Subject: Right hand for our stores robots

Hello,

We run a fleet of mobile robots in hospital and factory stores, and repair them in our own workshop. Two-jaw grippers can't manage the mix of boxes, bottles, handles and switches. We need a dexterous five-finger robotic hand, right-handed, about 1,000 a year.

The four fingers must close independently. The thumb must bend, and also swing through at least 65 degrees, from opposite the fingers to out beside the palm. We need 4 N at each fingertip and 6 N at the thumb tip as it bends. The fingers should go from open to closed within half a second. If the power is cut, the hand must not drop what it holds. The robot needs position and force back from every driven motion.

The robots also push doors with a straight finger. One open fingertip must take 78 N toward the back of the hand without damage.

The hand may be up to 240 mm long from our wrist face to the longest fingertip, with a palm no wider than 95 mm and a mass no more than 700 g. All of it must sit forward of that face, because the forearm is full.

Our wrist ends in a spigot 38 mm across and 7 mm high, standing on a flat shoulder. It has four radial M3 threads at 90 degrees, 4 mm from the shoulder. One cable arrives there, with a five-pin GX12 plug. It carries 24 V DC, 2 A at most, and RS485 at 115200 baud.

The hands work indoors in the dry, with ordinary dust, for about 5,000 grips a day. One technician with hand tools should be able to change a damaged finger in half an hour at the bench.

Regards,
Fleet engineering

## Design

## What the loads ask for

Six motions are driven: four fingers, thumb bend and thumb swing. Two cases size the hand.

- **Grip:** 4 N on a fingertip pad, 39 mm beyond the middle joint, through the whole closing travel.
- **Door push:** 78 N on the longest open finger, 207 mm above the wrist face. That is 78 × 0.207 = 16 N·m at the wrist and 78 × 0.070 = 5.5 N·m at the knuckle.

Holding without power calls for a drive that can't be pushed back. Micro linear servos with a lead screw do that if its thread is self-locking. Each also contains its driver, position strip and force sensor, so the joints need no sensors of their own.

## Where six drives fit

| Choice | Option | Result |
|---|---|---|
| Finger power | Motors behind the wrist, with tendons | Loses: the forearm is full |
| | Linear servos in the palm | Taken |
| Finger servo | Side-by-side type, 24.8 mm wide, 10 mm stroke | Loses: four laid flat need 99 mm; on edge they lack either the work or the speed |
| | In-line type, 10.8 mm wide, 16 mm stroke | Taken, at about 19.3 mm pitch |
| Middle joint | Its own servo | Loses: the shortest is 46 mm, the segment 32 mm |
| | Coupled by a link | Taken |
| Thumb bend | Servo in the palm | Loses: its pull must cross the swing axis |
| | Servo inside the thumb's 54 mm first segment | Taken |

Work and speed settle the finger servo. Closing against 4 N takes about 4 × (39 × 1.48 + 30 + 39 × 1.55) = 0.6 J. A 10 mm stroke at 56 N gives 0.56 J before friction. The in-line servo uses 15.2 mm, which gives 0.85 J. For the same work, a side-by-side servo of the 105 N grade needs 8.1 mm at 13 mm/s, or 0.62 s, which is too slow.

The swing servo lies across the heel of the palm, in front of the frame. The board sits in the wrist.

## One rod bends two joints

The rod pushes a crank pin 11.5 mm from the knuckle pin. A follower link crosses from the knuckle bracket to the outer segment, so 85° at the knuckle brings 89° at the middle joint.

| Position | Rod lever | Torque at 56 N | Torque for 4 N at the pad |
|---|---|---|---|
| Open | 10.0 mm | 0.56 N·m | 0.46 N·m |
| Closed | 6.8 mm | 0.38 N·m | 0.28 N·m |

The open end is the tighter one: 4.9 N before friction. A light torsion spring at the middle joint loads the pins toward open and takes up their play.

## A straight finger rests on metal

The door push must not reach the servo. The open first segment therefore rests on two lugs of the knuckle bracket, about 6.2 mm from the knuckle pin. They carry 78 × 70 / 6.2 = 880 N over about 11 mm², or 80 MPa; A380 yields at about 160 MPa. The middle joint has its own shoulder.

The bracket's foot lies on the frame's front and levers on its top edge. The lower M2 screw takes about 460 N, against a proof load of about 1,370 N for a countersunk screw in class 10.9.

The frame is a 3 mm plate with three ribs 7.9 mm high. Without the ribs it would bend about 3 mm at the knuckles under the push, and strain the shells screwed to it. With them it bends about 0.3 mm, and the worst section, through the thumb's screw holes, sees about 55 MPa, against a yield of about 500 MPa.

## A thumb that swings and bends

The swing bracket turns on an upright pin between two lugs. A 56 N servo pushes its 6.5 mm crank through 75°, using 7.8 mm of stroke at 26 mm/s.

The bend servo pulls a pin 7.5 mm from the thumb's middle joint. A coupling link shares the motion with the root, and a short crossed link bends the tip. I take the 105 N grade. It gives 105 × 9.1 / 0.61 rad = 1.56 N·m on average at the root, and an estimated 9.5 N at the tip before friction and spring. The 56 N grade would give 9.5 × 56 / 105 = 5.1 N, under the 6 N asked.

## Pieces, materials and processes

| Pieces | Material | Process |
|---|---|---|
| Palm frame, knuckle brackets, thumb base, swing bracket | aluminium 7075-T6 | milled |
| Wrist flange; wrist post | aluminium 6061-T6 | turned and milled; milled |
| Actuator mounts | aluminium 6061-T6 | sawn from a forked extrusion, reamed |
| Finger and thumb segments, thumb halves | aluminium A380 | die-cast, reamed |
| Back and palm shells | PC-ABS | injection moulded |
| Sleeves, fingertip pads, thumb pad | rubber NBR | moulded onto the segments |
| Palm pad | rubber NBR | pressed, glued on |
| Follower and tip links | phosphor bronze | laser-cut, reamed |
| Coupling link | stainless 304 | laser-cut, reamed |
| Bushes, link hubs, rod ends | phosphor bronze | turned; rod ends also milled |
| Barrel pins, tip link pin, crank screw | stainless 303 | turned |
| Springs | stainless spring steel 301 | coiled |
| Main board | FR4 | four layers, reflowed |

At 4,000 first segments a year a die pays. It asks for draft, and for slides that draw the forks from the ends. Pin holes are reamed afterwards. The shells pull straight off the hand's mid-plane. The milled pieces are shaped for two main set-ups, with the remaining holes drilled in jigs.

Every pivot is steel in bronze, greased, except the servos' own rear eyes, which are aluminium on steel pins. The fingers' joint, crank and follower pins are hardened dowels.

## Power and leads

The board converts 24 V to 8 V at 12 A, enough for six motors at 2 A each. Starting or stalling together, they would draw about 4.4 A from the cable. The controller must therefore hold their sum to 5 A, which would draw 5 × 4.4 / 12 = 1.8 A. It reads the sum at the converter, but this limit isn't in the model yet: start and tighten no more than two motors at a time, and slow the others as needed. The lead screws must hold the fingers that wait. Each servo has one 2.3 mm lead to a keyed plug. All the plugs stand behind the wrist post, open once the back shell is off. The thumb's lead passes in front of the swing bracket.

A 12 × 8 mm pad takes the converter's heat to the flange. At an estimated 4 W with the motors at 5 A, 4 × 7.3 K/W = 29 K across the pad.

## Building it and opening it

1. Fingers and thumb are pinned together on the bench.
2. The swing drive, the fingers and the wrist post are screwed to the frame.
3. The palm shell goes on, then the thumb slides into its window. The crank screw goes in from below.
4. Flange and board follow, then the plugs and the back shell.

A finger changes as a unit with its servo and bracket. It is held by three screws, but the back shell, flange, thumb and palm shell come off first: 18 screws in all.

## Check against the brief

| Target | Verdict |
|---|---|
| Length 240 mm | Met: 217.8 mm |
| Palm width 95 mm | Met: 82 mm |
| Mass 700 g | Specified at 540 g; the pieces add up to an estimated 608 g. Under the limit either way; the specified mass must be corrected, and the hand weighed |
| Fingers closed in 0.5 s | Met for each finger: 15.2 / 36 = 0.42 s. All four together, within 2 A: to be tested |
| 4 N at the fingertip | To be tested: 4.9 N at the worst end before friction, an estimated 4.15 N after it. If the test shows less than 4 N, a stronger servo is needed |
| 6 N at the thumb tip, bending | To be tested: an estimated 9.5 N before friction and spring |
| Thumb swing 65° | Met: 75° |
| 78 N on an open finger | Holds in stop, bracket screws and frame. Not shown for the servo: the stop's 0.05 mm play is 0.08 mm at the rod, so the servo's share has to be worked out; proof test to follow |
| Hold without power | Not shown: the screws' lead and friction are needed from the maker; then to be tested |
| Fingers close independently | Met: one servo each |
| Position and force feedback | Met: in all six servos |
| Forward of the wrist face; spigot, plug, RS485 | Forward: met, the flange's face is the lowest point. Recess 38 × 7.5 mm, holes at 4 mm: its fit is still to be toleranced. GX12 and RS485 are wired; pin order to be asked, 115200 baud to be tested |
| 24 V, 2 A | Missed as drawn: six motors starting or stalling together draw about 4.4 A. The controller's limit of 5 A at 8 V, for 1.8 A, must be added, then measured as all four fingers meet an object at once |
| Dry, dusty, 5,000 grips a day | Not shown: 1.8 million grips a year. Servo life and spring fatigue have to be worked out, and wear tested; the joints have no seals |
| Finger change in half an hour | Hand tools suffice; the time is to be tested |

Weak spots that stay open until the buyer has been asked about them:

- **Bent finger:** it hangs on its lead screw. The door push would then put up to 880 N into a servo made for about 78 N, and there is no overload release. A bent finger is rated for its grip alone; more needs a release.
- **Thumb sideways:** the swing drive moves only about 3 N at the stretched tip. Is that enough?
- **Thumb speed:** a full bend takes 9.1 / 13 = 0.7 s, the price of the stronger grade. The brief sets no time for it; to be asked.
- **Thumb fully out:** it meets the side of the palm before its full bend. From 25° of swing on, it bends all the way. A full bend further out would need a narrower palm.
- **Swing play:** the swing has no spring and keeps the play of its pins. If that disturbs the grip, a spring must be added.

design.py (build123d, millimetres) builds the pieces and their assembly, and ends with product, the parts list, where each made piece names the folder of its shop programs. Its other words: bodies: what moves as one, the first standing still; joins: how the copies of a body hold; joints: a tree, each at 0 in the pose drawn; stops: copies that meet at the end of a range; loops: pins that close a linkage; springs: their two ends; cables: drawn only; order: each copy with the way it comes from, and how far; show: about six seconds of the product at work; stands: false if it is held, hung or bolted down; mounted: what a wall, door or bench holds; yearly: how many are made in a year; spec: the ratings, loads, sizes and flows of such a product; drives: what moves each axis; tools: tool points with their payload; tolerances: datums, sizes and fits that matter, by piece. Part 1 of 3:

FILE: design.py
"""Five-finger linkage hand, right: six linear servo actuators, twelve joints."""
import math
from bisect import bisect
from functools import cache
from itertools import accumulate

from build123d import *


# Digits are drawn from the side: X along the segment, Y the way it bends, Z along its pins.
# Frame, post, shells and pad are drawn from the palm: X toward the thumb, Y up, Z out of the palm.
# An outline is a list of corners (x, y, radius).
# A skin is a list of rows (station, from, to, half thickness, fullness); fullness 2 is an ellipse.

# ---------------------------------------------------------------- fits and standard parts
PIVOT_D, LINK_PIN_D, SMALL_PIN_D = 3, 2.5, 2  # dowel pins, m6: ISO 2338, and hardened to ISO 8734 in the fingers' linkages
M6_OVER = 0.005  # m6 is 0.002 to 0.008 over the size
PRESS, SLIP, RUN = -0.01, 0.01, 0.03  # stock reamers under and over a pin
BUSH_D, HUB_D, BUSH_FLANGE, BUSH_PRESS, BUSH_CLOSES = 4, 3.5, 0.3, 0.02, 0.01  # seats H7; a bush is bored wider by what it closes in its seat
PRESS_BAND = "js6"  # on the turned shanks that are pressed into those seats
M2, M3, M2_CLEAR, M3_CLEAR = 2, 3, 2.2, 3.4
M2_CORE, M3_CORE, RUN_OUT = 1.6, 2.5, 1.2  # tapping drills, and how far they go past the thread
SINK = {M2: 4.5, M3: 6.7}  # ISO 10642 heads
HEAD_ROOM = 4.2  # round an ISO 4762 M2 head
DRAFT, CORE_DRAFT, SLIDE_DRAFT, SHUT_OFF = 1.5, 0.6, 1, 3
SEAT_PLAY, CUTTER_R, EDGE, LEAD_IN = 0.1, 1.5, 0.4, 0.3

# ---------------------------------------------------------------- actuators
INLINE_STROKE, SIDE_STROKE, ROD_D, ROD_OUT, ROD_THREAD = 16, 10, 5, 0.5, 3
EYE_R, EYE_W, EYE_NECK = 6, 4, 4.7  # the catalogue's rear eye, 12 across, for a pin of 3
CASE_T, GUIDE_T = 10.8, 8.4
INLINE_L, INLINE_H, INLINE_BELOW, INLINE_MOTOR = 72.1 - EYE_R, 13.2, 6.8, 43
INLINE_LEAD = (3.9, -4.5, -3.6)
SIDE_L, SIDE_W, SIDE_MOTOR = 46 - EYE_R, 24.8, (5.7, 29.7)
SIDE_LEAD, LEAD_D = (14.2, -1, 6.8), 2.3
# A rod doesn't turn in its case. A finger's rod end is set square and held by a lock nut; the thumb's two tighten square on shims of 0.1 to 0.35.
LOCK_NUT, SHIM_T = (5.5, 1.5), 0.2  # ISO 4035 M3
STUD_L, STUD_RELIEF, FINGER_THREAD = 3, (2.3, 0.9), 6.2
ROD_END_HEAD, ROD_END_FLAT = 2.1, 3.1
FINGER_ROD_END, THUMB_ROD_END = (11.3, 3.1), (3.9, 3.9)  # rod or shim to eye, and thickness
MOUNT_W, MOUNT_SLOT, MOUNT_H, MOUNT_FLOOR, MOUNT_EAR, MOUNT_CHAMFER = 7.6, 4.2, 9.5, EYE_R + 0.2, 2.7, 0.8
# From the eye's pin. The heel bears on the frame's thrust rib, so the screw takes no more than the rod's force; its tip ends 0.7 from the eye.
MOUNT_HEEL, MOUNT_TOE, MOUNT_HOLE = -4.5, 3.5, 0.8

# ---------------------------------------------------------------- fingers
# name, knuckle x and height, fan angle, outer segment
FINGERS = [("little", -29, 135.9, -6, "short"), ("ring", -9.7, 137, -3, "medium"),
           ("middle", 9.6, 137.3, 0, "long"), ("index", 28.9, 136.8, 2.5, "medium")]
KNUCKLE_RANGE = 85  # 15.2 of the stroke; the middle joint follows through 89
KNUCKLE, MIDDLE_JOINT = (0, 2), (32, 3.2)
CRANK = (-5.7, -8)
FOLLOWER_ROOT, FOLLOWER_END = (-1.4, 7.6), (-4.1, -3.5)  # on the bracket, and from the middle joint
FINGER_EYE = (-83.5, -7.3)
FOLLOWER_T, FOLLOWER_EYES, FOLLOWER_W, FOLLOWER_BOW = 3, (2.1, 1.85), 3, 1.6  # hard-rolled: 78 N on a bent fingertip gives 270 to 410 MPa

FRONT_SEAT = 3.9  # the floor of the seats in the frame's front
BRACKET_W, BRACKET_SLOT, BRACKET_FLOOR, BRACKET_FOOT = 8.4, 3.4, -4.2, (-24, FRONT_SEAT, 8.9)
STOP_LUG = (0.3, 4.4, -6.3)  # the open finger's fork rests on its front
BRACKET = [(BRACKET_FOOT[0], FRONT_SEAT, 0.5), (-6.8, FRONT_SEAT, 1.6), (-6.8, -1.3, 2.5), (STOP_LUG[0], -1.3, 1.6), (STOP_LUG[0], STOP_LUG[2], 1.2), (*STOP_LUG[1:], 0.8),
           (STOP_LUG[1], 5.6, 5), (0, 9.9, 2.4), (-4.6, 9.9, 2), (-7, BRACKET_FOOT[2], 3.1), (BRACKET_FOOT[0], BRACKET_FOOT[2], 0.5)]
BRACKET_PINS = [(KNUCKLE, BUSH_D), (FOLLOWER_ROOT, LINK_PIN_D + PRESS)]
BRACKET_SCREWS = (-13.5, -20.5)

FIRST_SKIN = [(-10, -11.8, 7.3, 7.15, 5.5), (-5, -11.5, 7.3, 7.15, 5.2), (2, -10.3, 7.3, 7.15, 4.2), (9, -9, 7.4, 7.1, 3.3), (20, -8.1, 7.5, 7.05, 3.2),
              (31, -7.5, 7.7, 6.95, 4.2), (39, -7.3, 7.7, 6.9, 4.4)]
SHOULDER, STOP_PLAY = 35, 0.05  # the open outer segment's stop
CRANK_LOBE, CHEEK_R, CHEEK_BOSS_R = 3, 4.4, 3.9
# circles (x, y, r)
FIRST_SIDE = [(*CRANK, CRANK_LOBE), (3, -10.2, 1), (SHOULDER - 0.5, -10.5, 0.5), (SHOULDER + 1, -1.7, -1), (MIDDLE_JOINT[0] + 0.2, MIDDLE_JOINT[1], CHEEK_R), (27, 9.6, -2), (22.5, 8.2, 1),
              (4.5, 8, 1), (*KNUCKLE, 3.8), (-7.2, -1.4, -3)]
CHEEK_TOP = 7.1
FIRST_HOLES = [(KNUCKLE, PIVOT_D + PRESS, CHEEK_TOP), (MIDDLE_JOINT, PIVOT_D + PRESS, CHEEK_TOP), (CRANK, PIVOT_D + PRESS, 7)]  # with the height of their mouths
TONGUE_W, END_PLAY = 7.5, 0.05
KNUCKLE_GAP, MIDDLE_GAP = (width + 2 * BUSH_FLANGE + END_PLAY for width in (BRACKET_W, TONGUE_W))
KNUCKLE_FORK = [(-0.8, -14), (-0.8, -7.4), (STOP_LUG[1] + STOP_PLAY, -7.3), (STOP_LUG[1] + STOP_PLAY, -2.3), (8.2, -2.2), (8.2, 12)]
MIDDLE_FORK = [(25.2, -4.8), (25.2, 5.2), (26.5, 5.5), (26.5, 12)]
CHANNELS, CHANNEL_SPLIT = [(-3.9, 5.1, 5.6), (-3.9, 2, 4.6)], 21.5  # the follower's way through the segment: from, to and width of each end
FOLLOWER_RAMP = [(8, 5), (9.9, 5), (9.9, 5.25), (8, 5.75)]
SPRING_NOTCH = [(25.9, 2.9), (23.2, 4.8), (23.2, 5.1), (25.9, 5.15)]
SLEEVE_T = 0.9
SLEEVE = [(2.5, -13, 1), (33.7, -13, 1), (33.7, -5, 2.5), (28.4, -2, 5), (26.4, 2.6, 8), (23.6, 11, 1), (9.1, 11, 1), (9.1, 0, 6), (2.5, -5, 4)]
SLEEVE_WINDOW = [(7.4, -5.9, 4.6), (31.3, -5.1, 4.9), (31.3, 5.1, 4.9), (7.4, 5.9, 4.6)]  # an oval, drawn from the back

OUTER_LENGTHS = {"short": (38, 18.5), "medium": (46.5, 23), "long": (48.5, 24)}  # middle joint to tip, and to the crease
OUTER_ROOT = [(-8, -10.6, 4.7, 6.85, 3.8), (3, -10.2, 4.7, 6.75, 3.4), (10, -8.2, 5, 6.05, 2.8)]
OUTER_END = [(0, -4.5, 5.4, 5.55, 2.6), (0.35, -2.3, 8.5, 5.6, 2.6), (0.65, 0.5, 10.6, 5.2, 2.6), (0.85, 2.7, 11.1, 4.4, 2.5),
             (0.96, 4.5, 10.4, 3.2, 2.4), (1, 6.4, 8.9, 1.4, 2.2)]  # stations as parts of the last phalanx
HEEL = SHOULDER - MIDDLE_JOINT[0] + STOP_PLAY
OUTER_SIDE = [(*FOLLOWER_END, 2.4), (HEEL - 0.8, -5.6, -0.8), (HEEL + 0.5, -12, 0.5), (54, -12, 1), (54, 15, 1), (10, 15, 1), (4.2, 7, -3), (0, 0, 4)]  # circles
OUTER_CHEEK = [(-10, -14, 1), (HEEL, -14, 0.3), (HEEL, -4.9, 0.5), (4.95, -2.6, 4), (4.95, 2.4, 3), (9, 9.2, 1), (-10, 9.2, 1)]
OUTER_HOLES = [((0, 0), BUSH_D), (FOLLOWER_END, SMALL_PIN_D + SLIP)]  # the follower's pin lies captive between the first segment's cheeks
TONGUE_SLOT, TONGUE_FLOOR, TONGUE_POCKET = 4.5, [(2.9, -12), (2.9, -4.4), (3.7, -3.9), (3.7, 10)], (-3.5, 1, 13)
PAD_T, PAD_START, PAD_CAP = 2, 7.8, 0.34
ANCHOR_D, PAD_ANCHOR = 2.5, (0.55, 4.9)  # a hole that the rubber fills

# ---------------------------------------------------------------- thumb
SWING_AXIS, SWING_OPEN, SWING_CLEAR, SWING_RANGE = (20.2, -17), 10, 25, 75
ROOT_R, ROOT_HEIGHT = 11, 59.8
ROOT_ANGLE, MIDDLE_ANGLE, BEND_RANGE = 52, 39, (-18, 17)  # 9.1 of the stroke; the middle joint follows through 46, the end joint through 25
FIRST_L, MIDDLE_L = 54, 26
DRIVE_PIN = (4.7, 5.8)  # on the middle segment
THUMB_EYE, COUPLING_ROOT = (5.2, 5.7), (3.5, -8.5)  # on the swing bracket, measured along the first segment
TIP_LINK_ROOT, TIP_LINK_END = (-3, 2.9), (-2.2, -6.1)  # from the middle joint and from the end joint
LINK_T, LINK_PLAY, COUPLING_Z, TIP_LINK_Z = 1.2, 0.1, 5.7, -4.6
COUPLING_EYES, COUPLING_W, TIP_LINK_EYE, TIP_LINK_W, TIP_LINK_BOW = (2.6, 3), 3.6, 2.1, 2, 0.3

SWING_W, SWING_BODY, SWING_LEVEL, SWING_SLOT = 8.4, (-2.7, 9.5), 2.5, 5.4
SWING_CRANK, SWING_LUG, HUB_ROUND, LUG_ROUND = (-4.05, -5.1), (-6.8, -1.3, -7.8, -2.2), 4, 3
SWING_FORK, SWING_FORK_FLOOR, EYE_CHEEK = 4.3, 3.4, 5.3
SWING_EYE_X, SWING_SEAT = -27.5, 3.6
BASE_R, BASE_Z, BASE_T, BASE_FLUTE = 4, (54.3, 72.9), 3.6, 3.6
BASE_GAP = tuple(ROOT_HEIGHT + y + side * (BUSH_FLANGE + END_PLAY) for y, side in zip(SWING_BODY, (-1, 1)))
BASE_FOOT, BASE_SCREW_HEIGHTS = (15.4, 22.6), (59, 67.4)  # reached from the back, through a rib
CRANK_SCREW, CRANK_RELIEF, CRANK_SOCKET = (7.8, 4), (1.5, 0.9), (1.5, 1.6, 2.4)  # journal and thread; neck; hexagon, its depth and its drill's

HALF_WALL = 1.4
HALF_SKIN = [(-8, -17.4, 12.6, 10.1, 6), (10, -17.6, 14.7, 10.1, 6), (22, -17.6, 16.5, 10.3, 5.5), (34, -17.7, 17.2, 10.5, 5.5),
             (44, -17, 16.7, 10.6, 6), (55, -15.6, 15.5, 10.6, 6), (67, -13.4, 14.6, 10.5, 6)]
HALF_SIDE = [(-4.4, 4.2, 4.2), (-5.3, -6, 12), (-2.3, -13.1, 12), (8.5, -20.6, 1), (57.2, -20.5, 1), (61.2, -11.6, 2), (59.5, -3, 1), (58.8, 4.6, 3), (48.4, 17.5, 1),
             (45, 20, 1), (13, 20, 1), (8.3, 11, 8), (4.6, 4.8, 3)]
HALF_ROOM = [(-7.6, -4.4, 1), (-3.8, -4.4, 0.4), (-3.9, -6.6, 8), (-1.4, -12.5, 10), (9.2, -19.6, 1), (66, -19.4, 1), (66, 19, 1), (6, 19, 1), (-7.6, 7, 1)]
HALF_WINDOW = [(-7.2, 6.4, 9), (-10.3, -0.5, 12), (-11.2, -5, 5), (-7.7, -9.9, 8), (-1, -12.3, 10), (14, -12.3, 1), (14, 17, 1), (3, 17, 1), (-3, 11, 9)]
TONGUE_Z, TONGUE_R, TONGUE_ROOTS = (4.7, 6.6), 3.5, [(-12.3, -7.6, 1.2), (-4.6, -14.2, 1)]
ROOT_BOSS, THUMB_THREAD = (3.3, SWING_W / 2 + BUSH_FLANGE + END_PLAY), 4.6
LINK_GUARD, SPRING_STUD = 2, ((10.5, -5.75), 1.3, 6.6)  # a pad over the coupling link's root, and the rest of the spring's leg
DOWEL, DOWEL_L, DOWEL_DEPTH, DOWEL_BOSS_R = (47.6, -13.3), 6, 3.8, 1.9  # with the root pin, it holds the halves in line
HALF_BULGE = [(9, 3.5, 3), (32, -5, 9), (44, 2, 5), (44.5, 14.2, 3), (26, 14.2, 20), (14, 11.8, 4)]
BULGE_TOP = 11.3
CREASE = [(-5, 6.2, 10.6), (36, -1.1, 10.4)]  # on the front half, above the coupling link; it fades into the skin
THUMB_SCREWS, THUMB_BOLT = [(6.3, -14.2), (44, -13.8)], (47.4, 13.2)
BOLT_WEB = (43.7, 14.3)  # where the bolt's boss runs into the wall
THUMB_BOSS_R, SCREW_SEAT, BOLT_SEAT, NUT_SEAT, NUT_FLATS = 2.1, 6.6, 7.4, 6.9, 4

MIDDLE_SKIN = [(-13, -13.8, 13.8, 9, 6), (0, -13.8, 13.5, 9, 6), (5, -13.8, 12.4, 9, 6), (10.5, -13.7, 9.5, 8.9, 4), (18, -13.2, 7.4, 8.4, 3.6),
               (23, -12.7, 6.1, 8, 4), (32, -12.4, 6.4, 7.9, 5)]
MIDDLE_SIDE = [(-12.2, -2.2, 3.5), (-8.4, -7.8, 9), (-3, -10.9, 9), (1.5, -11.2, 2), (7, -15.5, 1), (22.4, -15.5, 1), (23.4, -10, 5), (27, -5.6, 8), (30.2, -2.6, 4),
               (30.2, 4.3, 4.2), (24.5, 4.3, 1), (21, 9, 1), (10.4, 12.5, 0.5), (9.2, 8.5, 1), (7.4, 8.6, 2), (4, 9.7, 9), (0.3, 9.6, 0.7), (-1.6, 7.3, 0.4), (-2.6, 9.1, 0.6), (-7.6, 5.6, 12)]
SHIELD_GAP, EAR_GAP = 14, 9.7
SHIELD_FORK = [(2, -18), (2, -10.2), (8.2, -10.2), (8.2, 16)]
EAR_FORK = [(15, -9.6), (15, 1.6), (21.6, 1.6), (23.6, 3.8), (23.6, 12)]
THUMB_CHANNEL = (-8.6, 3, 15)
THUMB_SLEEVE = [(13.6, -16, 1), (21.8, -16, 1), (21.2, -9.6, 5), (22, -4.8, 5), (21, -0.5, 5), (22.8, 3.6, 4), (22.8, 13, 1), (11.4, 13, 1), (10.4, 7, 5),
                (11.2, 2, 6), (9.2, -4.2, 7), (10.6, -9.4, 9)]
PIN_ACCESS = 2.8  # in the back cheek, for the tip link's pin

TIP_SKIN = [(-4, -13.6, 4.2, 7.9, 3.2), (2, -11.8, 4.6, 7.9, 3.1), (8, -9.5, 6, 7.7, 2.9), (14, -7.1, 6.9, 7.1, 2.7), (19.5, -4.9, 6.6, 6.1, 2.6),
            (22.8, -3.6, 5.3, 4.8, 2.5), (24.8, -2.4, 3.3, 3, 2.4), (25.6, -1.1, 1.2, 1.2, 2.2)]
TIP_CORE = [(-4.7, -9, 2.1), (2, -9, 4), (21, -1.4, 2), (21, 3.4, 2.4), (4, 2.4, 8), (-3, 2.4, 3)]
TIP_CORE_T, TIP_HUB_R, TIP_HUB_W = 6.4, 3.8, 9
TIP_ANCHORS = [(9, -1.6), (15.5, 0)]
TIP_PAD = [(-0.3, -15, 0.5), (30, -15, 1), (30, 10, 1), (1.2, 10, 0.5), (1.2, 4.9, 0.5), (4.7, 3.2, 4), (4.7, -2.6, 4), (2.4, -6.4, 8), (0.4, -10, 6)]

# The thumb's joints run on barrel pins: a hexagon head keyed in a cast pocket in front, a socket screw at the back. Half the width at each:
BARRELS = {"root": HALF_SKIN[0][3], "middle": MIDDLE_SKIN[0][3], "end": 7.9}
BARREL_FLATS, BARREL_HEAD, BARREL_MOUTH, BARREL_SHORT, BARREL_THREAD = 4, 0.8, 3.4, 1, 4.8
MIDDLE_PINS = [((0, 0), "middle"), (DRIVE_PIN, "middle"), ((MIDDLE_L, 0), "end")]
TIP_PIN_HEAD = (4, 0.7)

# ---------------------------------------------------------------- bushes and springs
# pin, seat, length in the seat, and the flange's diameter and thickness. The hubs' flanges space the coupling link off bracket and rod end.
BUSHES = {"finger": (PIVOT_D, BUSH_D, TONGUE_W / 2 - END_PLAY, 5.6, BUSH_FLANGE), "thumb": (PIVOT_D, BUSH_D, TONGUE_Z[1] - TONGUE_Z[0], 5.6, BUSH_FLANGE),
          "root hub": (LINK_PIN_D, HUB_D, LINK_T, 4.6, COUPLING_Z - SWING_W / 2 - LINK_PLAY),
          "drive hub": (PIVOT_D, BUSH_D, LINK_T, 5, COUPLING_Z - THUMB_ROD_END[1] / 2 - LINK_PLAY)}
# Wire, coil radius, whole turns, pitch, preload as drawn, and the tips of the legs. They lean on their digit to open it, and so take up the play of its pins:
# 4.6 to 11.5 N mm at a finger's middle joint, 20 to 45 N mm at the thumb's root. Fully bent, the wire bears 1000 and 960 MPa, under half of its strength.
SPRINGS = {"finger": (0.5, 3, 7, 0.51, 60, ((-8, 1.35), (7.5, -3.35))), "thumb": (0.8, 4, 3, -0.82, 46, ((1.7, -8.9), (11.5, -4.05)))}
THUMB_SPRING_Z = -6.4

# ---------------------------------------------------------------- palm and wrist
# height, half width, depth to the palm side, depth to the back, fullness of each
SHELL_SKIN = [(5, 27.6, 27.6, 27.6, 2, 2), (16, 27.7, 27.7, 27.6, 2, 2), (25, 27, 26.8, 25.6, 2, 2.1), (34, 26, 24.8, 21, 2.1, 2.5),
              (41, 26.9, 23, 17.2, 2.3, 3.2), (45, 30.5, 22.7, 15.8, 2.8, 5.4), (49, 34.5, 23.2, 16.6, 4, 7), (56, 37.5, 24, 17.5, 8, 8),
              (70, 39.3, 24.3, 17.5, 8.4, 9), (79, 39.9, 23.2, 17.5, 8.4, 9.5), (88, 40.4, 17.8, 17.5, 8.6, 11), (97, 40.7, 13.9, 17.5, 9, 12),
              (110, 41.1, 13.1, 17.3, 11, 13), (124, 41.1, 13.1, 16.6, 12, 16), (132, 40.6, 12.6, 15.9, 12, 20), (141, 39.6, 11.8, 15.1, 12, 22)]
SHELL_WALL, SHELL_FOOT = 1.8, 8.05
SEAM = (54, 0.7, 0.3)  # across the back of the hand: height, width and depth
BACK_RIM = [(42, 130.5, 1), (35.5, 133.5, 4), (29, 138.2, 9), (19.3, 136, 9), (9.6, 138.6, 14), (0, 136.2, 9), (-9.7, 138.3, 14), (-19.4, 135.4, 9), (-29, 137.3, 9),
            (-35.5, 132.6, 4), (-42, 129.6, 1)]
PALM_RIM = [(42, 129.6, 1), (-8, 130.2, 60), (-42, 128.1, 1)]
PALM_LID, WEB_W, WEB_H = 1.4, 3.4, 5
VALLEY = (6.3, 0.8, 22, 2.7)  # the hollows between the knuckles: half width, depth, length, rise
# the hollow that the thumb swings in: height, its edge, its middle, its floor, its fullness
SCOOP = [(42, 5.5, 37, -6.7, 2), (63, 5.5, 37, -6.7, 2), (73, 5.5, 37, -6.7, 2.4), (81, 7, 38, -6.8, 2.6), (88, 10, 39, -7.3, 2.8),
         (93, 13.8, 41, -9, 2.8), (97, 23, 45, -12.6, 2.5), (100, 31, 48, -18, 2.2)]
SCOOP_FROM = -42
SCOOP_LEDGE = [(-5, 53.5, 3), (26.5, 53.5, 5), (35, 46, 5), (90, 46, 3), (90, 110, 3), (-5, 110, 3)]
LEDGE_NOTCH = (14.9, 26, 14)  # lets the crank pin in from below
THUMB_WINDOW = [(13.3, 53.9, 1), (31, 53.9, 2), (31, 73.8, 3), (13.3, 73.8, 1)]
NOSE_RELIEF, NOSE_RELIEF_TOP = (9, 16, 55.5, 67.5), 18.8  # behind the window's edge, where the swing actuator's nose comes forward
SHELL_SCREWS, SHELL_SEAT, SHELL_BOSS_R = [(36.3, 120), (-36.3, 120), (35.3, 76), (-35.3, 76)], 4.5, 3.2
RAIL_SCREWS, HEEL_SCREWS, INSERT_D, INSERT_L, PALM_BOSS_R = [(35.6, 110), (-35.6, 110)], [(21.5, 43), (-21.5, 43)], 3, 4, 2.8
PALM_SCREWS, BOSS_CORES = RAIL_SCREWS + HEEL_SCREWS, (9.6, 9.6, 13, 13)  # how high each boss is cored
LIP, LIP_H, LIP_RUNS = (0.95, 1.75), 1.2, [(14, 39), (81, 113)]
SOCKET_HEIGHT, SOCKET_FLOOR, SOCKET_D, SOCKET_HOLE = 28.5, 19.5, 12, 12.2  # GX12 socket
DISH_HEIGHT, SOCKET_DISH = 31.5, 23
PALM_PAD_T, PALM_PAD_EDGE = 1.5, 9.3
PALM_PAD = [(-41.4, 80, 80), (-40.4, 55.4, 5), (5.8, 55.2, 1.5), (6.6, 80, 40), (19, 98.6, 20), (40.1, 98.2, 1.5), (40.3, 129, 2), (-8, 129.2, 200), (-40.5, 127, 2)]

FRAME_FRONT, FRAME_BACK, FRAME_RAIL, FRAME_RIB = 4.4, 1.4, -2, -6.5
BACK_SEAT, TAIL_W, TAIL_FOOT = 2.2, 26, 31
FRAME_SIDE = [(TAIL_W / 2, TAIL_FOOT, 2), (TAIL_W / 2, 39, 3.5), (23.2, 40.2, 3), (30.8, 49.4, 6), (34.4, 57, 10), (37, 73, 30), (38.3, 116, 30), (38.3, 124, 1)]
FRAME_TOP = [(36, 127.9, 2), (-8, 128.4, 30), (-36, 126.6, 2)]
RAIL_X, RAIL_FROM = 33.4, 70
RIB_W, RIB_TOP, RIB_FEET = 2.4, 125, [(33.5, 1.2), (33.5, 1.2), (49, 2.3)]  # from the post to the knuckles; the third is wide enough for the thumb's screws
THRUST_RIB, BAY_R = [(45.7, 49.3), (46.6, 49.7)], 5.1  # across the frame, behind the little finger's mount and behind the other three
BAY_W, BAY_RUN = 10, (-61, -28)
FRAME_SCREWS = [(x, y) for y in (35.2, 42.4) for x in (-4.5, 8.5)]
POST_FRONT, POST_NECK, POST_TOP, POST_WINDOW, POST_THREAD = 16.4, (11.4, TAIL_FOOT), 47, (14, 8.5, 24.5), 8
POST_SCREWS = [(x, y) for y in (-5, -12.6) for x in (7, -7)]

FLANGE_D, FLANGE_H, SPIGOT_D, FLANGE_TOP, POST_SEAT = 52.6, 8, 50.2, 11, 10.5
ADAPTER_D, ADAPTER_DEPTH, ADAPTER_SCREW_Z, ADAPTER_SINK = 38, 7.5, 4, 6.4  # for an adapter's 38 spigot, held by four M3
BOARD_D, BOARD_T, SPACER_H, SPACER_D = 48.6, 1.2, 3.5, 4
BOARD_SCREWS = [(side * x, y) for x, y in ((17.1, -13.4), (17.3, 13.3)) for side in (1, -1)]
# pitch, hole, body length over the pins, width and height, and the mated height: JST PH for the actuators, JST EH for the inlet
PLUGS, PLUG_GRIP, PLUG_FLOOR = {4: (2, 0.75, 3.9, 4.5, 6, 8), 6: (2.5, 0.95, 5, 3.8, 6, 8)}, 0.04, 1.5
PLUG_SHIFT, PLUG_H = -0.55, PLUGS[4][5]
# Middle of the pin row and its turn: four fingers, thumb bend, thumb swing. All stand behind the post, open when the back shell is off.
HEADERS = [(-16.5, 7.2, 180), (-5.5, 7.2, 180), (5.5, 7.2, 180), (16.5, 7.2, 180), (16.5, 1.6, 180), (-16.5, 1.6, 180)]
INLET = (0, 1.6, 180)
HEAT_PAD, HEAT_PAD_SIZE = (-8.7, 13), (12, 8, 4)  # squeezed between the converter's copper and the flange


# ================================================================ drawing aids
def turned(p, degrees):
    c, s = math.cos(math.radians(degrees)), math.sin(math.radians(degrees))
    return p[0] * c - p[1] * s, p[0] * s + p[1] * c


def plus(a, b):
    return a[0] + b[0], a[1] + b[1]


def heading(a, b):
    return math.degrees(math.atan2(b[1] - a[1], b[0] - a[0]))


def pulleys(corners):
    """The circles (x, y, r) that round the corners of an outline, anticlockwise; r is negative in a hollow corner."""
    if sum(a[0] * b[1] - b[0] * a[1] for a, b in zip(corners, corners[1:] + corners[:1])) < 0:
        corners = corners[::-1]
    count = len(corners)
    ways = [heading(corners[k - 1], corners[k]) for k in range(count)]
    turns = [(ways[(k + 1) % count] - ways[k] + 180) % 360 - 180 for k in range(count)]
    runs = [c[2] * math.tan(math.radians(abs(t)) / 2) for c, t in zip(corners, turns)]
    fits = [min(1, (math.dist(corners[k - 1][:2], corners[k][:2]) - 0.1) / (runs[k - 1] + runs[k])) for k in range(count)]
    circles = []
    for k, corner in enumerate(corners):
        fit = min(fits[k], fits[(k + 1) % count])
        r = math.copysign(corner[2] * fit, turns[k])
        circles.append((*plus(corner, turned((-runs[k] * fit, r), ways[k])), r))
    return circles


def belt(circles, inset=0, z=0):
    """The closed line of straights and arcs that runs round the circles."""
    circles = [(x, y, r - inset) for x, y, r in circles]
    ways = [heading(a, b) - math.degrees(math.asin((b[2] - a[2]) / math.dist(a[:2], b[:2]))) for a, b in zip(circles, circles[1:] + circles[:1])]
    touch = lambda c, way: (*plus(c, turned((0, -c[2]), way)), z)
    edges = []
    for k, circle in enumerate(circles):
        sweep = (ways[k] - ways[k - 1]) % 360 - 360 * (circle[2] < 0)
        edges.append(Edge.make_three_point_arc(*(touch(circle, ways[k - 1] + sweep * f) for f in (0, 0.5, 1))))
        edges.append(Edge.make_line(touch(circle, ways[k]), touch(circles[(k + 1) % len(circles)], ways[k])))
    return Wire(edges)


def outline(corners):
    return Face(belt(pulleys(corners)))


def oblong(x0, x1, y0, y1, r):
    return [(x0, y0, r), (x1, y0, r), (x1, y1, r), (x0, y1, r)]


def drafted(circles, z0, z1, draft=DRAFT):
    """A prism that narrows from z0 to z1; a negative draft widens it."""
    return Solid.make_loft([belt(circles, 0, z0), belt(circles, abs(z1 - z0) * math.tan(math.radians(draft)), z1)], ruled=True)


def ridge(circles, half, draft=DRAFT):
    """A prism with draft to both sides of the parting, z = 0."""
    inset = half * math.tan(math.radians(draft))
    return Solid.make_loft([belt(circles, inset, -half), belt(circles), belt(circles, inset, half)], ruled=True)


def keel(corners, half, draft=DRAFT):
    return ridge(pulleys(corners), half, draft)


def post(at, r, z0, z1, draft=DRAFT):
    """A boss or core pin of radius r at z0."""
    return Solid.make_cone(r, r - abs(z1 - z0) * math.tan(math.radians(draft)), abs(z1 - z0), Plane((*at, z0), z_dir=(0, 0, z1 - z0)))


def bore(at, d, z0, z1):
    return Solid.make_cylinder(d / 2, abs(z1 - z0), Plane((*at, z0), z_dir=(0, 0, z1 - z0)))


def countersink(plane, size, clear, depth, head=None):
    """A countersunk hole that runs into the work against the plane's normal."""
    head = head or SINK[size]
    points = [(0, 0, 0), (head / 2, 0, 0), (clear / 2, 0, (clear - head) / 2), (clear / 2, 0, -depth), (0, 0, -depth)]
    return plane * Solid.revolve(Face(Wire.make_polygon(points)), 360, Axis.Z)


def spun(points):
    """A solid of revolution about Z, from points (r, z)."""
    return Solid.revolve(Face(Wire.make_polygon([(r, 0, z) for r, z in points])), 360, Axis.Z)


def seat(at, d, z0, z1, mouths=None):
    """A reamed hole from z0 up to z1, with a lead-in or a countersink at each mouth."""
    r, (low, high) = d / 2, (mouth / 2 for mouth in mouths or [d + 2 * LEAD_IN] * 2)
    return Pos(*at) * spun([(0, z0 - 0.5), (low + 0.5, z0 - 0.5), (r, z0 + low - r), (r, z1 - high + r), (high + 0.5, z1 + 0.5), (0, z1 + 0.5)])


def barrel_seat(at, kind):
    """A reamed hole, countersunk for the screw at the back, with a lead-in in the floor of the head's pocket."""
    half, r, sink, mouth = BARRELS[kind], (PIVOT_D + SLIP) / 2, SINK[M2] / 2, BARREL_MOUTH / 2
    floor = half - BARREL_HEAD
    return Pos(*at) * spun([(0, -half - 0.5), (sink + 0.5, -half - 0.5), (r, sink - r - half), (r, floor - mouth + r), (mouth + 0.2, floor + 0.2), (0, floor + 0.2)])


def hex_pocket(at, flats, floor):
    """A cast pocket that keeps a nut or a pin's head from turning."""
    return drafted(pulleys([(*plus(at, turned((flats / math.sqrt(3) + 0.1, 0), 60 * k)), 0.2) for k in range(6)]), floor, 13, -DRAFT)


def barrel_pocket(at, kind):
    return hex_pocket(at, BARREL_FLATS, BARRELS[kind] - BARREL_HEAD)


def anchor(at):
    """The pins that core a hole from both halves of a die."""
    return post(at, ANCHOR_D / 2, 0, 7, -DRAFT).fuse(post(at, ANCHOR_D / 2, 0, -7, -DRAFT))


def fork_gap(floor, width, out):
    """The room between two cheeks: all that lies between the floor's line and x = out, with draft toward out."""
    far = min(p[0] for p in floor) if out > floor[0][0] else max(p[0] for p in floor)
    lean = math.tan(math.radians(SLIDE_DRAFT))
    (x0, y0), (x1, y1) = floor[0], floor[-1]
    points = [*floor, (out, y1 + abs(out - x1) * lean), (out, y0 - abs(out - x0) * lean)]
    return Solid.make_loft([Wire.make_polygon([(x, y, side * (width / 2 + abs(x - far) * lean)) for x, y in points]) for side in (-1, 1)], ruled=True)


def passage(x0, x1, across, width, r):
    """A cored passage along X that widens from x0 to x1."""
    return Plane.YZ * drafted(pulleys(oblong(*across, -width / 2, width / 2, r)), x0, x1, -SLIDE_DRAFT)


def section(row, slope, side, squareness, mid):
    x, y0, y1, below, above, n_below, n_above = row
    y, half, edges, spans = (y0 + y1) / 2, (y1 - y0) / 2, [], 16
    for high, n in ((above - mid, n_above), (-below - mid, n_below)):
        lean, m = min(slope * abs(high), 0.6 * half), 2 + squareness * (n - 2)
        turns = [k * math.pi / 600 for k in range(601)]
        rise = [math.sin(t) ** (2 / m) if 0 < k < 600 else 0 for k, t in enumerate(turns)]
        wide = [math.copysign(abs(math.cos(t)) ** (2 / n), math.cos(t)) if k != 300 else 0 for k, t in enumerate(turns)]
        fine = [(x, y + (half - lean * r) * w, mid + high * r) for w, r in zip(wide, rise)]
        run = [0, *accumulate(map(math.dist, fine, fine[1:]))]
        spots = [(bisect(run, s := run[-1] * k / spans) - 1, s) for k in range(1, spans)]
        inner = [Vector(fine[i]) + (Vector(fine[i + 1]) - fine[i]) * ((s - run[i]) / (run[i + 1] - run[i])) for i, s in spots]
        points = [Vector(fine[0]), *inner, Vector(fine[-1])]
        ways = [Vector(0, -lean, way * high).normalized() * (run[-1] / spans) for way in (1, -1)]
        edges.append(Edge.make_spline(points, ways, parameters=list(range(spans + 1)), scale=False))
    return Wire([edges[side < 0], Edge.make_line((x, y0, mid), (x, y1, mid))] if side else edges)


def even(rows, count):
    """Rows at even steps, on curves that pass through the given ones and never overshoot them."""
    steps = [math.hypot(b[0] - a[0], max(abs(v - u) for u, v in zip(a[1:5], b[1:5]))) for a, b in zip(rows, rows[1:])]
    rates = [[(v - u) / h for u, v in zip(a, b)] for a, b, h in zip(rows, rows[1:], steps)]
    slopes = [rates[0], *([2 * p * q / (p + q) if p * q > 0 else 0 for p, q in zip(a, b)] for a, b in zip(rates, rates[1:])), rates[-1]]
    out = []
    for i in range(count):
        s, k = i * sum(steps) / (count - 1), 0
        while k < len(steps) - 1 and s > steps[k]:
            s, k = s - steps[k], k + 1
        t, h = s / steps[k], steps[k]
        out.append([(1 + 2 * t) * (1 - t) ** 2 * a + t * (1 - t) ** 2 * h * p + t * t * (3 - 2 * t) * b + t * t * (t - 1) * h * q
                    for a, b, p, q in zip(rows[k], rows[k + 1], slopes[k], slopes[k + 1])])
    return out


def stations(rows, wall, count):
    """Even rows, moved in by a wall."""
    rows = even([r if len(r) == 7 else (*r[:4], r[3], r[4], r[4]) for r in rows], count)
    near = [(rows[max(k - 1, 0)], rows[min(k + 1, count - 1)]) for k in range(count)]
    thick = lambda k, i: wall * math.hypot(1, (near[k][1][i] - near[k][0][i]) / (near[k][1][0] - near[k][0][0]))
    return [(r[0], r[1] + thick(k, 1), *(r[i] - thick(k, i) for i in (2, 3, 4)), *r[5:]) for k, r in enumerate(rows)]


def body(rows, wall=0, side=0, squareness=0.6, count=14, at=Plane.XY):
    """A smooth solid along X, with draft from z = 0. With a wall: what lies that far inside. side 1 or -1: one half; a room reaches 1 past the parting."""
    mid = -side * (wall > 0)
    return Solid.make_loft([at * section(r, math.tan(math.radians(DRAFT)), side, squareness, mid) for r in stations(rows, wall, count)])


def cut(*solids):
    add(list(solids), mode=Mode.SUBTRACT, clean=False)


def join(*solids):
    add(list(solids), clean=False)


def trim(solid):
    add(solid, mode=Mode.INTERSECT, clean=False)


# ================================================================ places
PALM = Location(Plane.XZ)
KNUCKLES = [Pos(x, 0, z) * Rot(0, fan, 0) * Location(Plane((0, 0, 0), (0, 0, 1), (1, 0, 0))) for _, x, z, fan, _ in FINGERS]
SWING = Pos(*SWING_AXIS, ROOT_HEIGHT) * Rot(0, 0, -SWING_OPEN) * PALM
ROOT = SWING * Pos(ROOT_R, 0) * Rot(0, 0, ROOT_ANGLE)
MIDDLE = ROOT * Pos(FIRST_L, 0) * Rot(0, 0, MIDDLE_ANGLE)
TIP = MIDDLE * Pos(MIDDLE_L, 0)

FOLLOWER_TIP = plus(MIDDLE_JOINT, FOLLOWER_END)
DRIVE_AT = plus((FIRST_L, 0), turned(DRIVE_PIN, MIDDLE_ANGLE))
TIP_LINK_FROM = plus((FIRST_L, 0), TIP_LINK_ROOT)
TIP_LINK_TO = plus((FIRST_L, 0), turned(plus((MIDDLE_L, 0), TIP_LINK_END), MIDDLE_ANGLE))
SWING_EYE_PIN, SWING_LINK_PIN = (plus((ROOT_R, 0), turned(p, ROOT_ANGLE)) for p in (THUMB_EYE, COUPLING_ROOT))
SWING_EYE = (SWING_EYE_X, -SWING_SEAT - MOUNT_H)
SWING_PUSH = plus(SWING_AXIS, turned((SWING_CRANK[0], -SWING_CRANK[1]), -SWING_OPEN))
SWING_HEIGHT = ROOT_HEIGHT + SWING_LEVEL
BOARD_Z = FLANGE_TOP + SPACER_H
UPRIGHT = Plane((0, 0, 0), (0, 1, 0), (0, 0, -1))


def on_frame(finger, along, across=0):
    """A point of a finger's bay, as the frame is drawn."""
    _, x, z, fan, _ = finger
    return plus((x, z), turned((across, along), -fan))


def bay(finger, x0, x1, width, r):
    return [(*on_frame(finger, x, side * width / 2), r) for x, side in ((x0, -1), (x0, 1), (x1, 1), (x1, -1))]


def between_fingers(height):
    """Where the gaps between the four bays lie at a height."""
    xs = [x + (height - z) * math.tan(math.radians(fan)) for _, x, z, fan, _ in FINGERS]
    return [(a + b) / 2 for a, b in zip(xs, xs[1:])]


# ================================================================ fingers
def make_knuckle_bracket():
    """Its foot lies on the frame's front, so that a load on the open finger presses it home."""
    _, under, over = BRACKET_FOOT
    with BuildPart() as part:
        extrude(outline(BRACKET), BRACKET_W / 2, both=True)
        with Locations((BRACKET_FLOOR, 0)):
            Box(20, 30, BRACKET_SLOT, align=(Align.MIN, Align.CENTER, Align.CENTER), mode=Mode.SUBTRACT)
        cut(*[seat(at, d, -BRACKET_W / 2, BRACKET_W / 2) for at, d in BRACKET_PINS])
        cut(*[countersink(Plane((x, over, 0), z_dir=(0, 1, 0)), M2, M2_CLEAR, over - under) for x in BRACKET_SCREWS])
    return part.part


def make_actuator_mount():
    with BuildPart() as part:
        with BuildSketch(Plane.YZ.offset(MOUNT_HEEL)) as fork:
            with Locations(((MOUNT_H - MOUNT_EAR) / 2, 0)):
                Rectangle(MOUNT_H + MOUNT_EAR, MOUNT_W)
            chamfer(fork.vertices().group_by(Axis.X)[0], MOUNT_CHAMFER)
            with Locations((MOUNT_FLOOR - 5, 0)):
                Rectangle(10, MOUNT_SLOT, mode=Mode.SUBTRACT)
        extrude(amount=MOUNT_TOE - MOUNT_HEEL)
        with Locations((0, 0, MOUNT_W / 2)):
            CounterSinkHole((PIVOT_D + PRESS) / 2, (PIVOT_D + PRESS) / 2 + LEAD_IN, counter_sink_angle=90)
        with Locations(Location((MOUNT_HOLE, MOUNT_H, 0), (90, 0, 0))):
            Hole(M2 / 2, MOUNT_H - MOUNT_FLOOR + 0.1)
    return part.part


@cache
def first_skin():
    """Segment and sleeve together."""
    with BuildPart() as part:
        join(body(FIRST_SKIN, count=18))
        join(*[post(MIDDLE_JOINT, CHEEK_BOSS_R, side * TONGUE_W / 2, side * CHEEK_TOP) for side in (1, -1)])
        trim(ridge(FIRST_SIDE, 8))
    return part.part


@cache
def sleeve_zone():
    with BuildPart() as zone:
        join(keel(SLEEVE, 9, -DRAFT))
        cut(Solid.extrude(Plane.XZ.offset(1) * outline(SLEEVE_WINDOW), (0, -14, 0)), body(FIRST_SKIN, SLEEVE_T, count=18))
    return zone.part


@cache
def first_solid():
    with BuildPart() as part:
        join(first_skin())
        cut(sleeve_zone())
    return part.part


@cache
def first_cores():
    """The knuckle fork and the middle fork, each with its end of the follower's channel; the ramp clears the follower, the notch takes the spring's leg."""
    root, end = (passage(CHANNEL_SPLIT, x, (y0, y1), width, 1) for x, (y0, y1, width) in zip((4, 26), CHANNELS))
    ramp, notch = (Solid.extrude(Face(Wire.make_polygon([(x, y, -width / 2) for x, y in corners])), (0, 0, width))
                   for corners, width in ((FOLLOWER_RAMP, BRACKET_SLOT + EDGE), (SPRING_NOTCH, TONGUE_SLOT)))
    return fork_gap(KNUCKLE_FORK, KNUCKLE_GAP, -25).fuse(root, ramp), fork_gap(MIDDLE_FORK, MIDDLE_GAP, 55).fuse(end, notch)


def make_first_segment():
    with BuildPart() as part:
        join(first_solid())
        cut(*first_cores())
        cut(*[seat(at, d, -mouth, mouth) for at, d, mouth in FIRST_HOLES])
    return part.part


def make_finger_sleeve():
    with BuildPart() as part:
        join(first_skin())
        trim(sleeve_zone())
    return part.part


def outer_rows(size):
    length, crease = OUTER_LENGTHS[size]
    return OUTER_ROOT + [(crease + f * (length - crease), *rest) for f, *rest in OUTER_END]


@cache
def outer_skin(size):
    """Segment and pad together."""
    cheek = pulleys(OUTER_CHEEK)
    with BuildPart() as part:
        join(body(outer_rows(size), count=26))
        cut(*[drafted(cheek, side * TONGUE_W / 2, side * 9, -DRAFT) for side in (1, -1)])
        trim(ridge(OUTER_SIDE, 8))
    return part.part


@cache
def pad_zone(size):
    """The rubber lies on the palm side of the segment, caps its tip and passes through it."""
    length, crease = OUTER_LENGTHS[size]
    cap = crease + PAD_CAP * (length - crease)
    edge = [(PAD_START, 18, 1), (PAD_START, 3.6, 4), (11.6, -0.2, 7), (cap - 1.6, 1.8, 3), (cap + 0.8, -7.8, 1), (length + 4, -7.8, 1), (length + 4, 18, 1)]
    with BuildPart() as zone:
        join(keel(edge, 8, -DRAFT))
        cut(body(outer_rows(size)[:-2], PAD_T) - anchor((crease + PAD_ANCHOR[0] * (length - crease), PAD_ANCHOR[1])))
    return zone.part


@cache
def outer_solid(size):
    with BuildPart() as part:
        join(outer_skin(size))
        cut(pad_zone(size))
    return part.part


@cache
def outer_core():
    """The tongue's slot, and the pocket that keeps the walls even and takes the spring's leg."""
    y0, y1, depth = TONGUE_POCKET
    return fork_gap(TONGUE_FLOOR, TONGUE_SLOT, -25).fuse(passage(depth, 3, (y0, y1), TONGUE_SLOT - 0.38, 0.3))


def make_outer_segment(size):
    with BuildPart() as part:
        join(outer_solid(size))
        cut(outer_core())
        cut(*[seat(at, d, -TONGUE_W / 2, TONGUE_W / 2) for at, d in OUTER_HOLES])
    return part.part


def make_fingertip_pad(size):
    with BuildPart() as part:
        join(outer_skin(size))
        trim(pad_zone(size))
    return part.part


def link_circles(length, eyes, width, bow=0, blend=4):
    """Two eyes and a shank. A bow sets the shank aside at each end, clear of the joints' pins."""
    circles = []
    for side, x, eye, way in ((-1, 0, eyes[0], 1), (-1, length, eyes[1], -1), (1, length, eyes[1], -1), (1, 0, eyes[0], 1)):
        y = side * (width / 2 + blend) + way * bow
        circles.append((x + way * (math.sqrt(max((eye + blend) ** 2 - y * y, 0)) + 0.6), y, -blend))
    return [(0, 0, eyes[0]), *circles[:2], (length, 0, eyes[1]), *circles[2:]]


def bowed_circles(length, eyes, width, bow, blend=3, heel=4):
    """Two eyes and a shank that passes behind the knuckle's wall and the spring's coil."""
    inner, outer = width / 2 - bow + blend, heel - width / 2 - bow
    root, end = (math.sqrt((eye + blend) ** 2 - inner ** 2) + 0.2 for eye in eyes)
    return [(0, 0, eyes[0]), (root + 0.8, outer, heel), (length - end + 1.4, outer, heel), (length, 0, eyes[1]), (length - end, inner, -blend), (root, inner, -blend)]


# circles of the outline, thickness, and holes (x, diameter)
FOLLOWER_L, COUPLING_L, TIP_LINK_L = math.dist(FOLLOWER_ROOT, FOLLOWER_TIP), math.dist(COUPLING_ROOT, DRIVE_AT), math.dist(TIP_LINK_FROM, TIP_LINK_TO)
LINKS = {"follower": (bowed_circles(FOLLOWER_L, FOLLOWER_EYES, FOLLOWER_W, FOLLOWER_BOW), FOLLOWER_T, [(0, LINK_PIN_D + RUN), (FOLLOWER_L, SMALL_PIN_D + RUN)]),
         "coupling": (link_circles(COUPLING_L, COUPLING_EYES, COUPLING_W), LINK_T, [(0, HUB_D), (COUPLING_L, BUSH_D)]),
         "tip": (link_circles(TIP_LINK_L, (TIP_LINK_EYE, TIP_LINK_EYE), TIP_LINK_W, TIP_LINK_BOW, TIP_LINK_EYE), LINK_T, [(x, LINK_PIN_D + RUN) for x in (0, TIP_LINK_L)])}


def make_link(kind):
    circles, thickness, holes = LINKS[kind]
    with BuildPart() as part:
        extrude(Face(belt(circles)), thickness, dir=(0, 0, 1))
        for x, d in holes:
            with Locations((x, 0, thickness)):
                Hole(d / 2)
    return part.part


def spring_legs(kind):
    """Tip and root of each leg, and the degrees that the wire turns between them."""
    _, r, turns, pitch, _, tips = SPRINGS[kind]
    ways = [heading((0, 0), tip) + side * math.degrees(math.acos(r / math.hypot(*tip))) for tip, side in zip(tips, (1, -1))]
    wound = 360 * turns + (ways[1] - ways[0]) % 360
    return [((*tip, z), (*turned((r, 0), way), z)) for tip, way, z in zip(tips, ways, (-pitch * wound / 720, pitch * wound / 720))], wound


def make_spring(kind):
    (wire, r, _, pitch, _, _), (legs, wound) = SPRINGS[kind], spring_legs(kind)
    with BuildPart() as part:
        Cylinder(r + wire / 2, abs(pitch) * wound / 360 + wire)
        Hole(r - wire / 2)
        for tip, root in legs:
            way = Vector(tip) - Vector(root)
            join(Solid.make_cylinder(wire / 2 - 0.01, way.length, Plane(root, z_dir=way)))
    return part.part


def bush_profile(kind):
    """Its outside as (r, z), from the end that leads into the seat; the flange stands on z = 0."""
    _, hole, length, flange, thickness = BUSHES[kind]
    r, nose = (hole + BUSH_PRESS) / 2, LEAD_IN / 2
    return [(r - nose, -length), (r, nose - length), (r, 0), (flange / 2, 0), (flange / 2, thickness)]


def bush_bore(kind):
    return BUSHES[kind][0] + RUN + BUSH_CLOSES


def make_bush(kind):
    side, r = bush_profile(kind), bush_bore(kind) / 2
    with BuildPart() as part:
        with BuildSketch(Plane.XZ):
            Polygon((r, side[0][1]), *side, (r, side[-1][1]), align=None)
        revolve(axis=Axis.Z)
    return part.part


# length and thickness, the eye's pin, and whether it has a shoulder or a plain shank for a lock nut
ROD_ENDS = {"finger": (*FINGER_ROD_END, PIVOT_D, False), "thumb": (*THUMB_ROD_END, PIVOT_D, True)}


def rod_end_profile(kind):
    """As (r, x), from the M3 stud's end to the eye; the rod's face lies at x = 0."""
    (length, _, _, shoulder), r, (neck, relief) = ROD_ENDS[kind], ROD_D / 2, STUD_RELIEF
    head = length - ROD_END_HEAD
    stem = [(M3 / 2, -relief), (neck / 2, -relief), (neck / 2, 0), (r, 0)] if shoulder else [(M3 / 2, head - r + M3 / 2), (r, head)]
    return [(M3 / 2 - LEAD_IN, -STUD_L), (M3 / 2, LEAD_IN - STUD_L), *stem, (r, length)]

def make_rod_end(kind):
    (length, thickness, pin, _), r = ROD_ENDS[kind], ROD_D / 2
    with BuildPart() as part:
        with BuildSketch():
            with BuildLine():
                side = Polyline((-STUD_L, 0), *[point[::-1] for point in rod_end_profile(kind)])
                nose = RadiusArc(side @ 1, (length + r, 0), r)
                Line(nose @ 1, side @ 0)
            make_face()
        revolve(axis=Axis.X)
        with Locations(*[(length - ROD_END_FLAT, 0, side * (thickness / 2 + 1)) for side in (1, -1)]):
            Box(10, 10, 2, align=(Align.MIN, Align.CENTER, Align.CENTER), mode=Mode.SUBTRACT)
        with Locations((length, 0)):
            Hole((pin + RUN) / 2, ROD_D)
    return part.part


# ================================================================ thumb
BASE_CIRCLES = [(*SWING_AXIS, BASE_R), (BASE_FOOT[1] - EDGE, -FRONT_SEAT - EDGE, EDGE), (BASE_FOOT[0] + EDGE, -FRONT_SEAT - EDGE, EDGE)]
BASE_SCREWS = [(between_fingers(height)[2], height) for height in BASE_SCREW_HEIGHTS]


def make_thumb_base():
    """Two lugs for the swing pin. The flute in the lower one lets the crank screw and its driver in."""
    with BuildPart() as part:
        extrude(Plane.XY.offset(BASE_Z[0]) * Face(belt(BASE_CIRCLES)), BASE_Z[1] - BASE_Z[0], dir=(0, 0, 1))
        with Locations((SWING_AXIS[0], -FRONT_SEAT - BASE_T, BASE_GAP[0])):
            Box(20, 20, BASE_GAP[1] - BASE_GAP[0], align=(Align.CENTER, Align.MAX, Align.MIN), mode=Mode.SUBTRACT)
        cut(seat(SWING_AXIS, PIVOT_D + PRESS, *BASE_Z), bore(SWING_PUSH, BASE_FLUTE, BASE_Z[0], BASE_GAP[0]))
        cut(*[Plane.XZ * bore(at, M2, FRONT_SEAT, FRONT_SEAT + BASE_T) for at in BASE_SCREWS])
    return part.part


SWING_PINS = [((ROOT_R, 0), BUSH_D), (SWING_EYE_PIN, PIVOT_D + PRESS), (SWING_LINK_PIN, LINK_PIN_D + PRESS)]
SWING_JAWS = (SWING_LEVEL - SWING_SLOT / 2, SWING_LEVEL + SWING_SLOT / 2)


def swing_circles():
    (low, high), left, (under, over) = SWING_BODY, SWING_LUG[0], SWING_JAWS
    return [(left + 0.5, low + 0.5, 0.5), (4.6, low - 6, -6), (*SWING_LINK_PIN, 2.5), (*SWING_EYE_PIN, EYE_CHEEK), (3, high + 2.6, -2.6),
            (left + 0.5, high - 0.5, 0.5), (left + 0.5, over + 0.5, 0.5), (-1.5, SWING_LEVEL, -SWING_SLOT / 2), (left + 0.5, under - 0.5, 0.5)]


def make_swing_bracket():
    left, right, back, front = SWING_LUG
    half = SWING_W / 2
    with BuildPart() as part:
        extrude(Plane.XY.offset(back) * Face(belt(swing_circles())), half - back, dir=(0, 0, 1))
        with BuildSketch(Plane.XZ) as plan:  # hub, arm and crank lug from above
            Polygon((-half, half), (-half, front), (left, front), (left, back), (right, back), (right, -half), (30, -half), (30, half), align=None)
            fillet(plan.vertices().sort_by_distance((-half, half))[0], HUB_ROUND)
            fillet(plan.vertices().sort_by_distance((left, back))[0], LUG_ROUND)
        extrude(amount=15, both=True, mode=Mode.INTERSECT)
        with Locations((SWING_FORK_FLOOR, 0)):
            Box(30, 30, SWING_FORK, align=(Align.MIN, Align.CENTER, Align.CENTER), mode=Mode.SUBTRACT)
        cut(*[seat(at, d, -half, half) for at, d in SWING_PINS])
        upright = Rot(-90, 0, 0)
        crank = SWING_CRANK[0], -SWING_CRANK[1]
        cut(upright * seat((0, 0), BUSH_D, *SWING_BODY), upright * bore(crank, M2, SWING_LEVEL, 12))
        cut(upright * seat(crank, PIVOT_D + SLIP, SWING_BODY[0], SWING_LEVEL))
    return part.part


def crank_screw_profile():
    """As (r, z), from the thread's end; its shoulder lies at z = 0."""
    (journal, stud), (neck, relief), r = CRANK_SCREW, CRANK_RELIEF, PIVOT_D / 2
    return [(M2 / 2 - LEAD_IN, stud), (M2 / 2, stud - LEAD_IN), (M2 / 2, relief), (neck / 2, relief), (neck / 2, 0), (r - 0.2, 0), (r, -0.2), (r, -journal)]


def make_crank_screw():
    side, end, (flats, depth, drilled) = crank_screw_profile(), -CRANK_SCREW[0], CRANK_SOCKET
    with BuildPart() as part:
        with BuildSketch(Plane.XZ):
            Polygon((0, end), *side[::-1], (0, side[0][1]), align=None)
        revolve(axis=Axis.Z)
        with BuildSketch(Plane.XY.offset(end)):
            RegularPolygon(flats / 2, 6, major_radius=False)
        extrude(amount=depth, mode=Mode.SUBTRACT)
        cut(bore((0, 0), flats - 0.05, end, end + drilled))
    return part.part


def barrel_profile(kind):
    """As (r, z), from the tapped end. The screw's head seats on this end, and so doesn't pinch the joint."""
    half, r = BARRELS[kind], PIVOT_D / 2
    return [(r - 0.1, BARREL_SHORT - half), (r, BARREL_SHORT - half + 0.1), (r, half - BARREL_HEAD)]


def make_barrel_pin(kind):
    side = barrel_profile(kind)
    end, shoulder = side[0][1], side[-1][1]
    with BuildPart() as part:
        with BuildSketch(Plane.XZ):
            Polygon((0, end), *side, (0, shoulder), align=None)
        revolve(axis=Axis.Z)
        with BuildSketch(Plane.XY.offset(shoulder)):
            RegularPolygon(BARREL_FLATS / 2, 6, major_radius=False)
        extrude(amount=BARREL_HEAD)
        cut(countersink(Plane((0, 0, -BARRELS[kind]), z_dir=(0, 0, -1)), M2, M2, BARREL_SHORT + BARREL_THREAD))
        cut(bore((0, 0), M2_CORE, end, end + BARREL_THREAD + RUN_OUT))
    return part.part


def tip_pin_profile():
    """As (r, z), from the shank's end; its shoulder lies at z = 0, and its head keeps the tip link on."""
    r, length, journal, (head, height) = (SMALL_PIN_D + BUSH_PRESS) / 2, TONGUE_Z[1] - TONGUE_Z[0], LINK_T + 2 * LINK_PLAY, TIP_PIN_HEAD
    return [(r - 0.2, -length), (r, 0.2 - length), (r, 0), (LINK_PIN_D / 2, 0), (LINK_PIN_D / 2, journal), (head / 2, journal), (head / 2, journal + height)]


def make_tip_link_pin():
    side = tip_pin_profile()
    with BuildPart() as part:
        with BuildSketch(Plane.XZ):
            Polygon((0, side[0][1]), *side, (0, side[-1][1]), align=None)
        revolve(axis=Axis.Z)
    return part.part


def at_middle(corners):
    return [(x + FIRST_L, y, r) for x, y, r in corners]


@cache
def half_solid(side):
    """The outside of the first thumb segment's front (1) or back (-1) half."""
    with BuildPart() as part:
        join(body(HALF_SKIN, side=side, squareness=0.25))
        if side < 0:
            join(drafted(pulleys(HALF_BULGE), -BULGE_TOP + 3, -BULGE_TOP, 42))
        else:
            x, y, z = CREASE[0]
            join(Solid.extrude(Face(Wire.make_polygon([(x, y, z), (x, y + 1.2, z - 1.2), (x, y - 12, z - 1.2)])), Vector(CREASE[1]) - Vector(CREASE[0])))
        trim(drafted(pulleys(HALF_SIDE), -side, side * 12))
        cut(drafted(pulleys(at_middle(HALF_WINDOW)), side * TONGUE_Z[1], side * 13, -3))
        if side < 0:
            cut(*[post(at, HEAD_ROOM / 2, -floor, -13, -3) for at, floor in ((THUMB_BOLT, BOLT_SEAT), *((at, SCREW_SEAT) for at in THUMB_SCREWS))])
        else:
            cut(hex_pocket(THUMB_BOLT, NUT_FLATS, NUT_SEAT), barrel_pocket((0, 0), "root"))
    return part.part


@cache
def half_room(side):
    """Its inside, round the bosses and the tongue that carries the middle joint."""
    tongue = [*TONGUE_ROOTS, (0, 0, TONGUE_R)] + ([(*TIP_LINK_ROOT, 2.3), (-9.6, -0.6, -2)] if side < 0 else [])
    with BuildPart() as room:
        join(body(HALF_SKIN, HALF_WALL, side, squareness=0.25))
        trim(drafted(pulleys(HALF_ROOM), -2 * side, side * 11, SHUT_OFF))
        cut(drafted(pulleys(at_middle(HALF_WINDOW)), side * TONGUE_Z[1], side * 13, -3))
        cut(drafted(at_middle(tongue), side * TONGUE_Z[0], side * 11, -DRAFT), post((0, 0), ROOT_BOSS[0], side * ROOT_BOSS[1], side * 11, -DRAFT))
        cut(post(THUMB_SCREWS[0], THUMB_BOSS_R, 0, side * 11, -DRAFT))
        cut(*[drafted([(*screw, THUMB_BOSS_R), (*end, DOWEL_BOSS_R)], 0, side * 11, -DRAFT) for screw, end in ((THUMB_SCREWS[1], DOWEL), (THUMB_BOLT, BOLT_WEB))])
        cut(*[post(at, HEAD_ROOM / 2 + 1, side * 5.6, side * 11, -DRAFT) for at in (THUMB_BOLT, *(THUMB_SCREWS if side < 0 else ()))])
        if side > 0:
            cut(drafted([(*turned(COUPLING_ROOT, -bend), LINK_GUARD) for bend in BEND_RANGE], COUPLING_Z + LINK_T + LINK_PLAY, 11, -DRAFT))
        else:
            cut(post(*SPRING_STUD[:2], -SPRING_STUD[2], -11, -DRAFT))
    return room.part
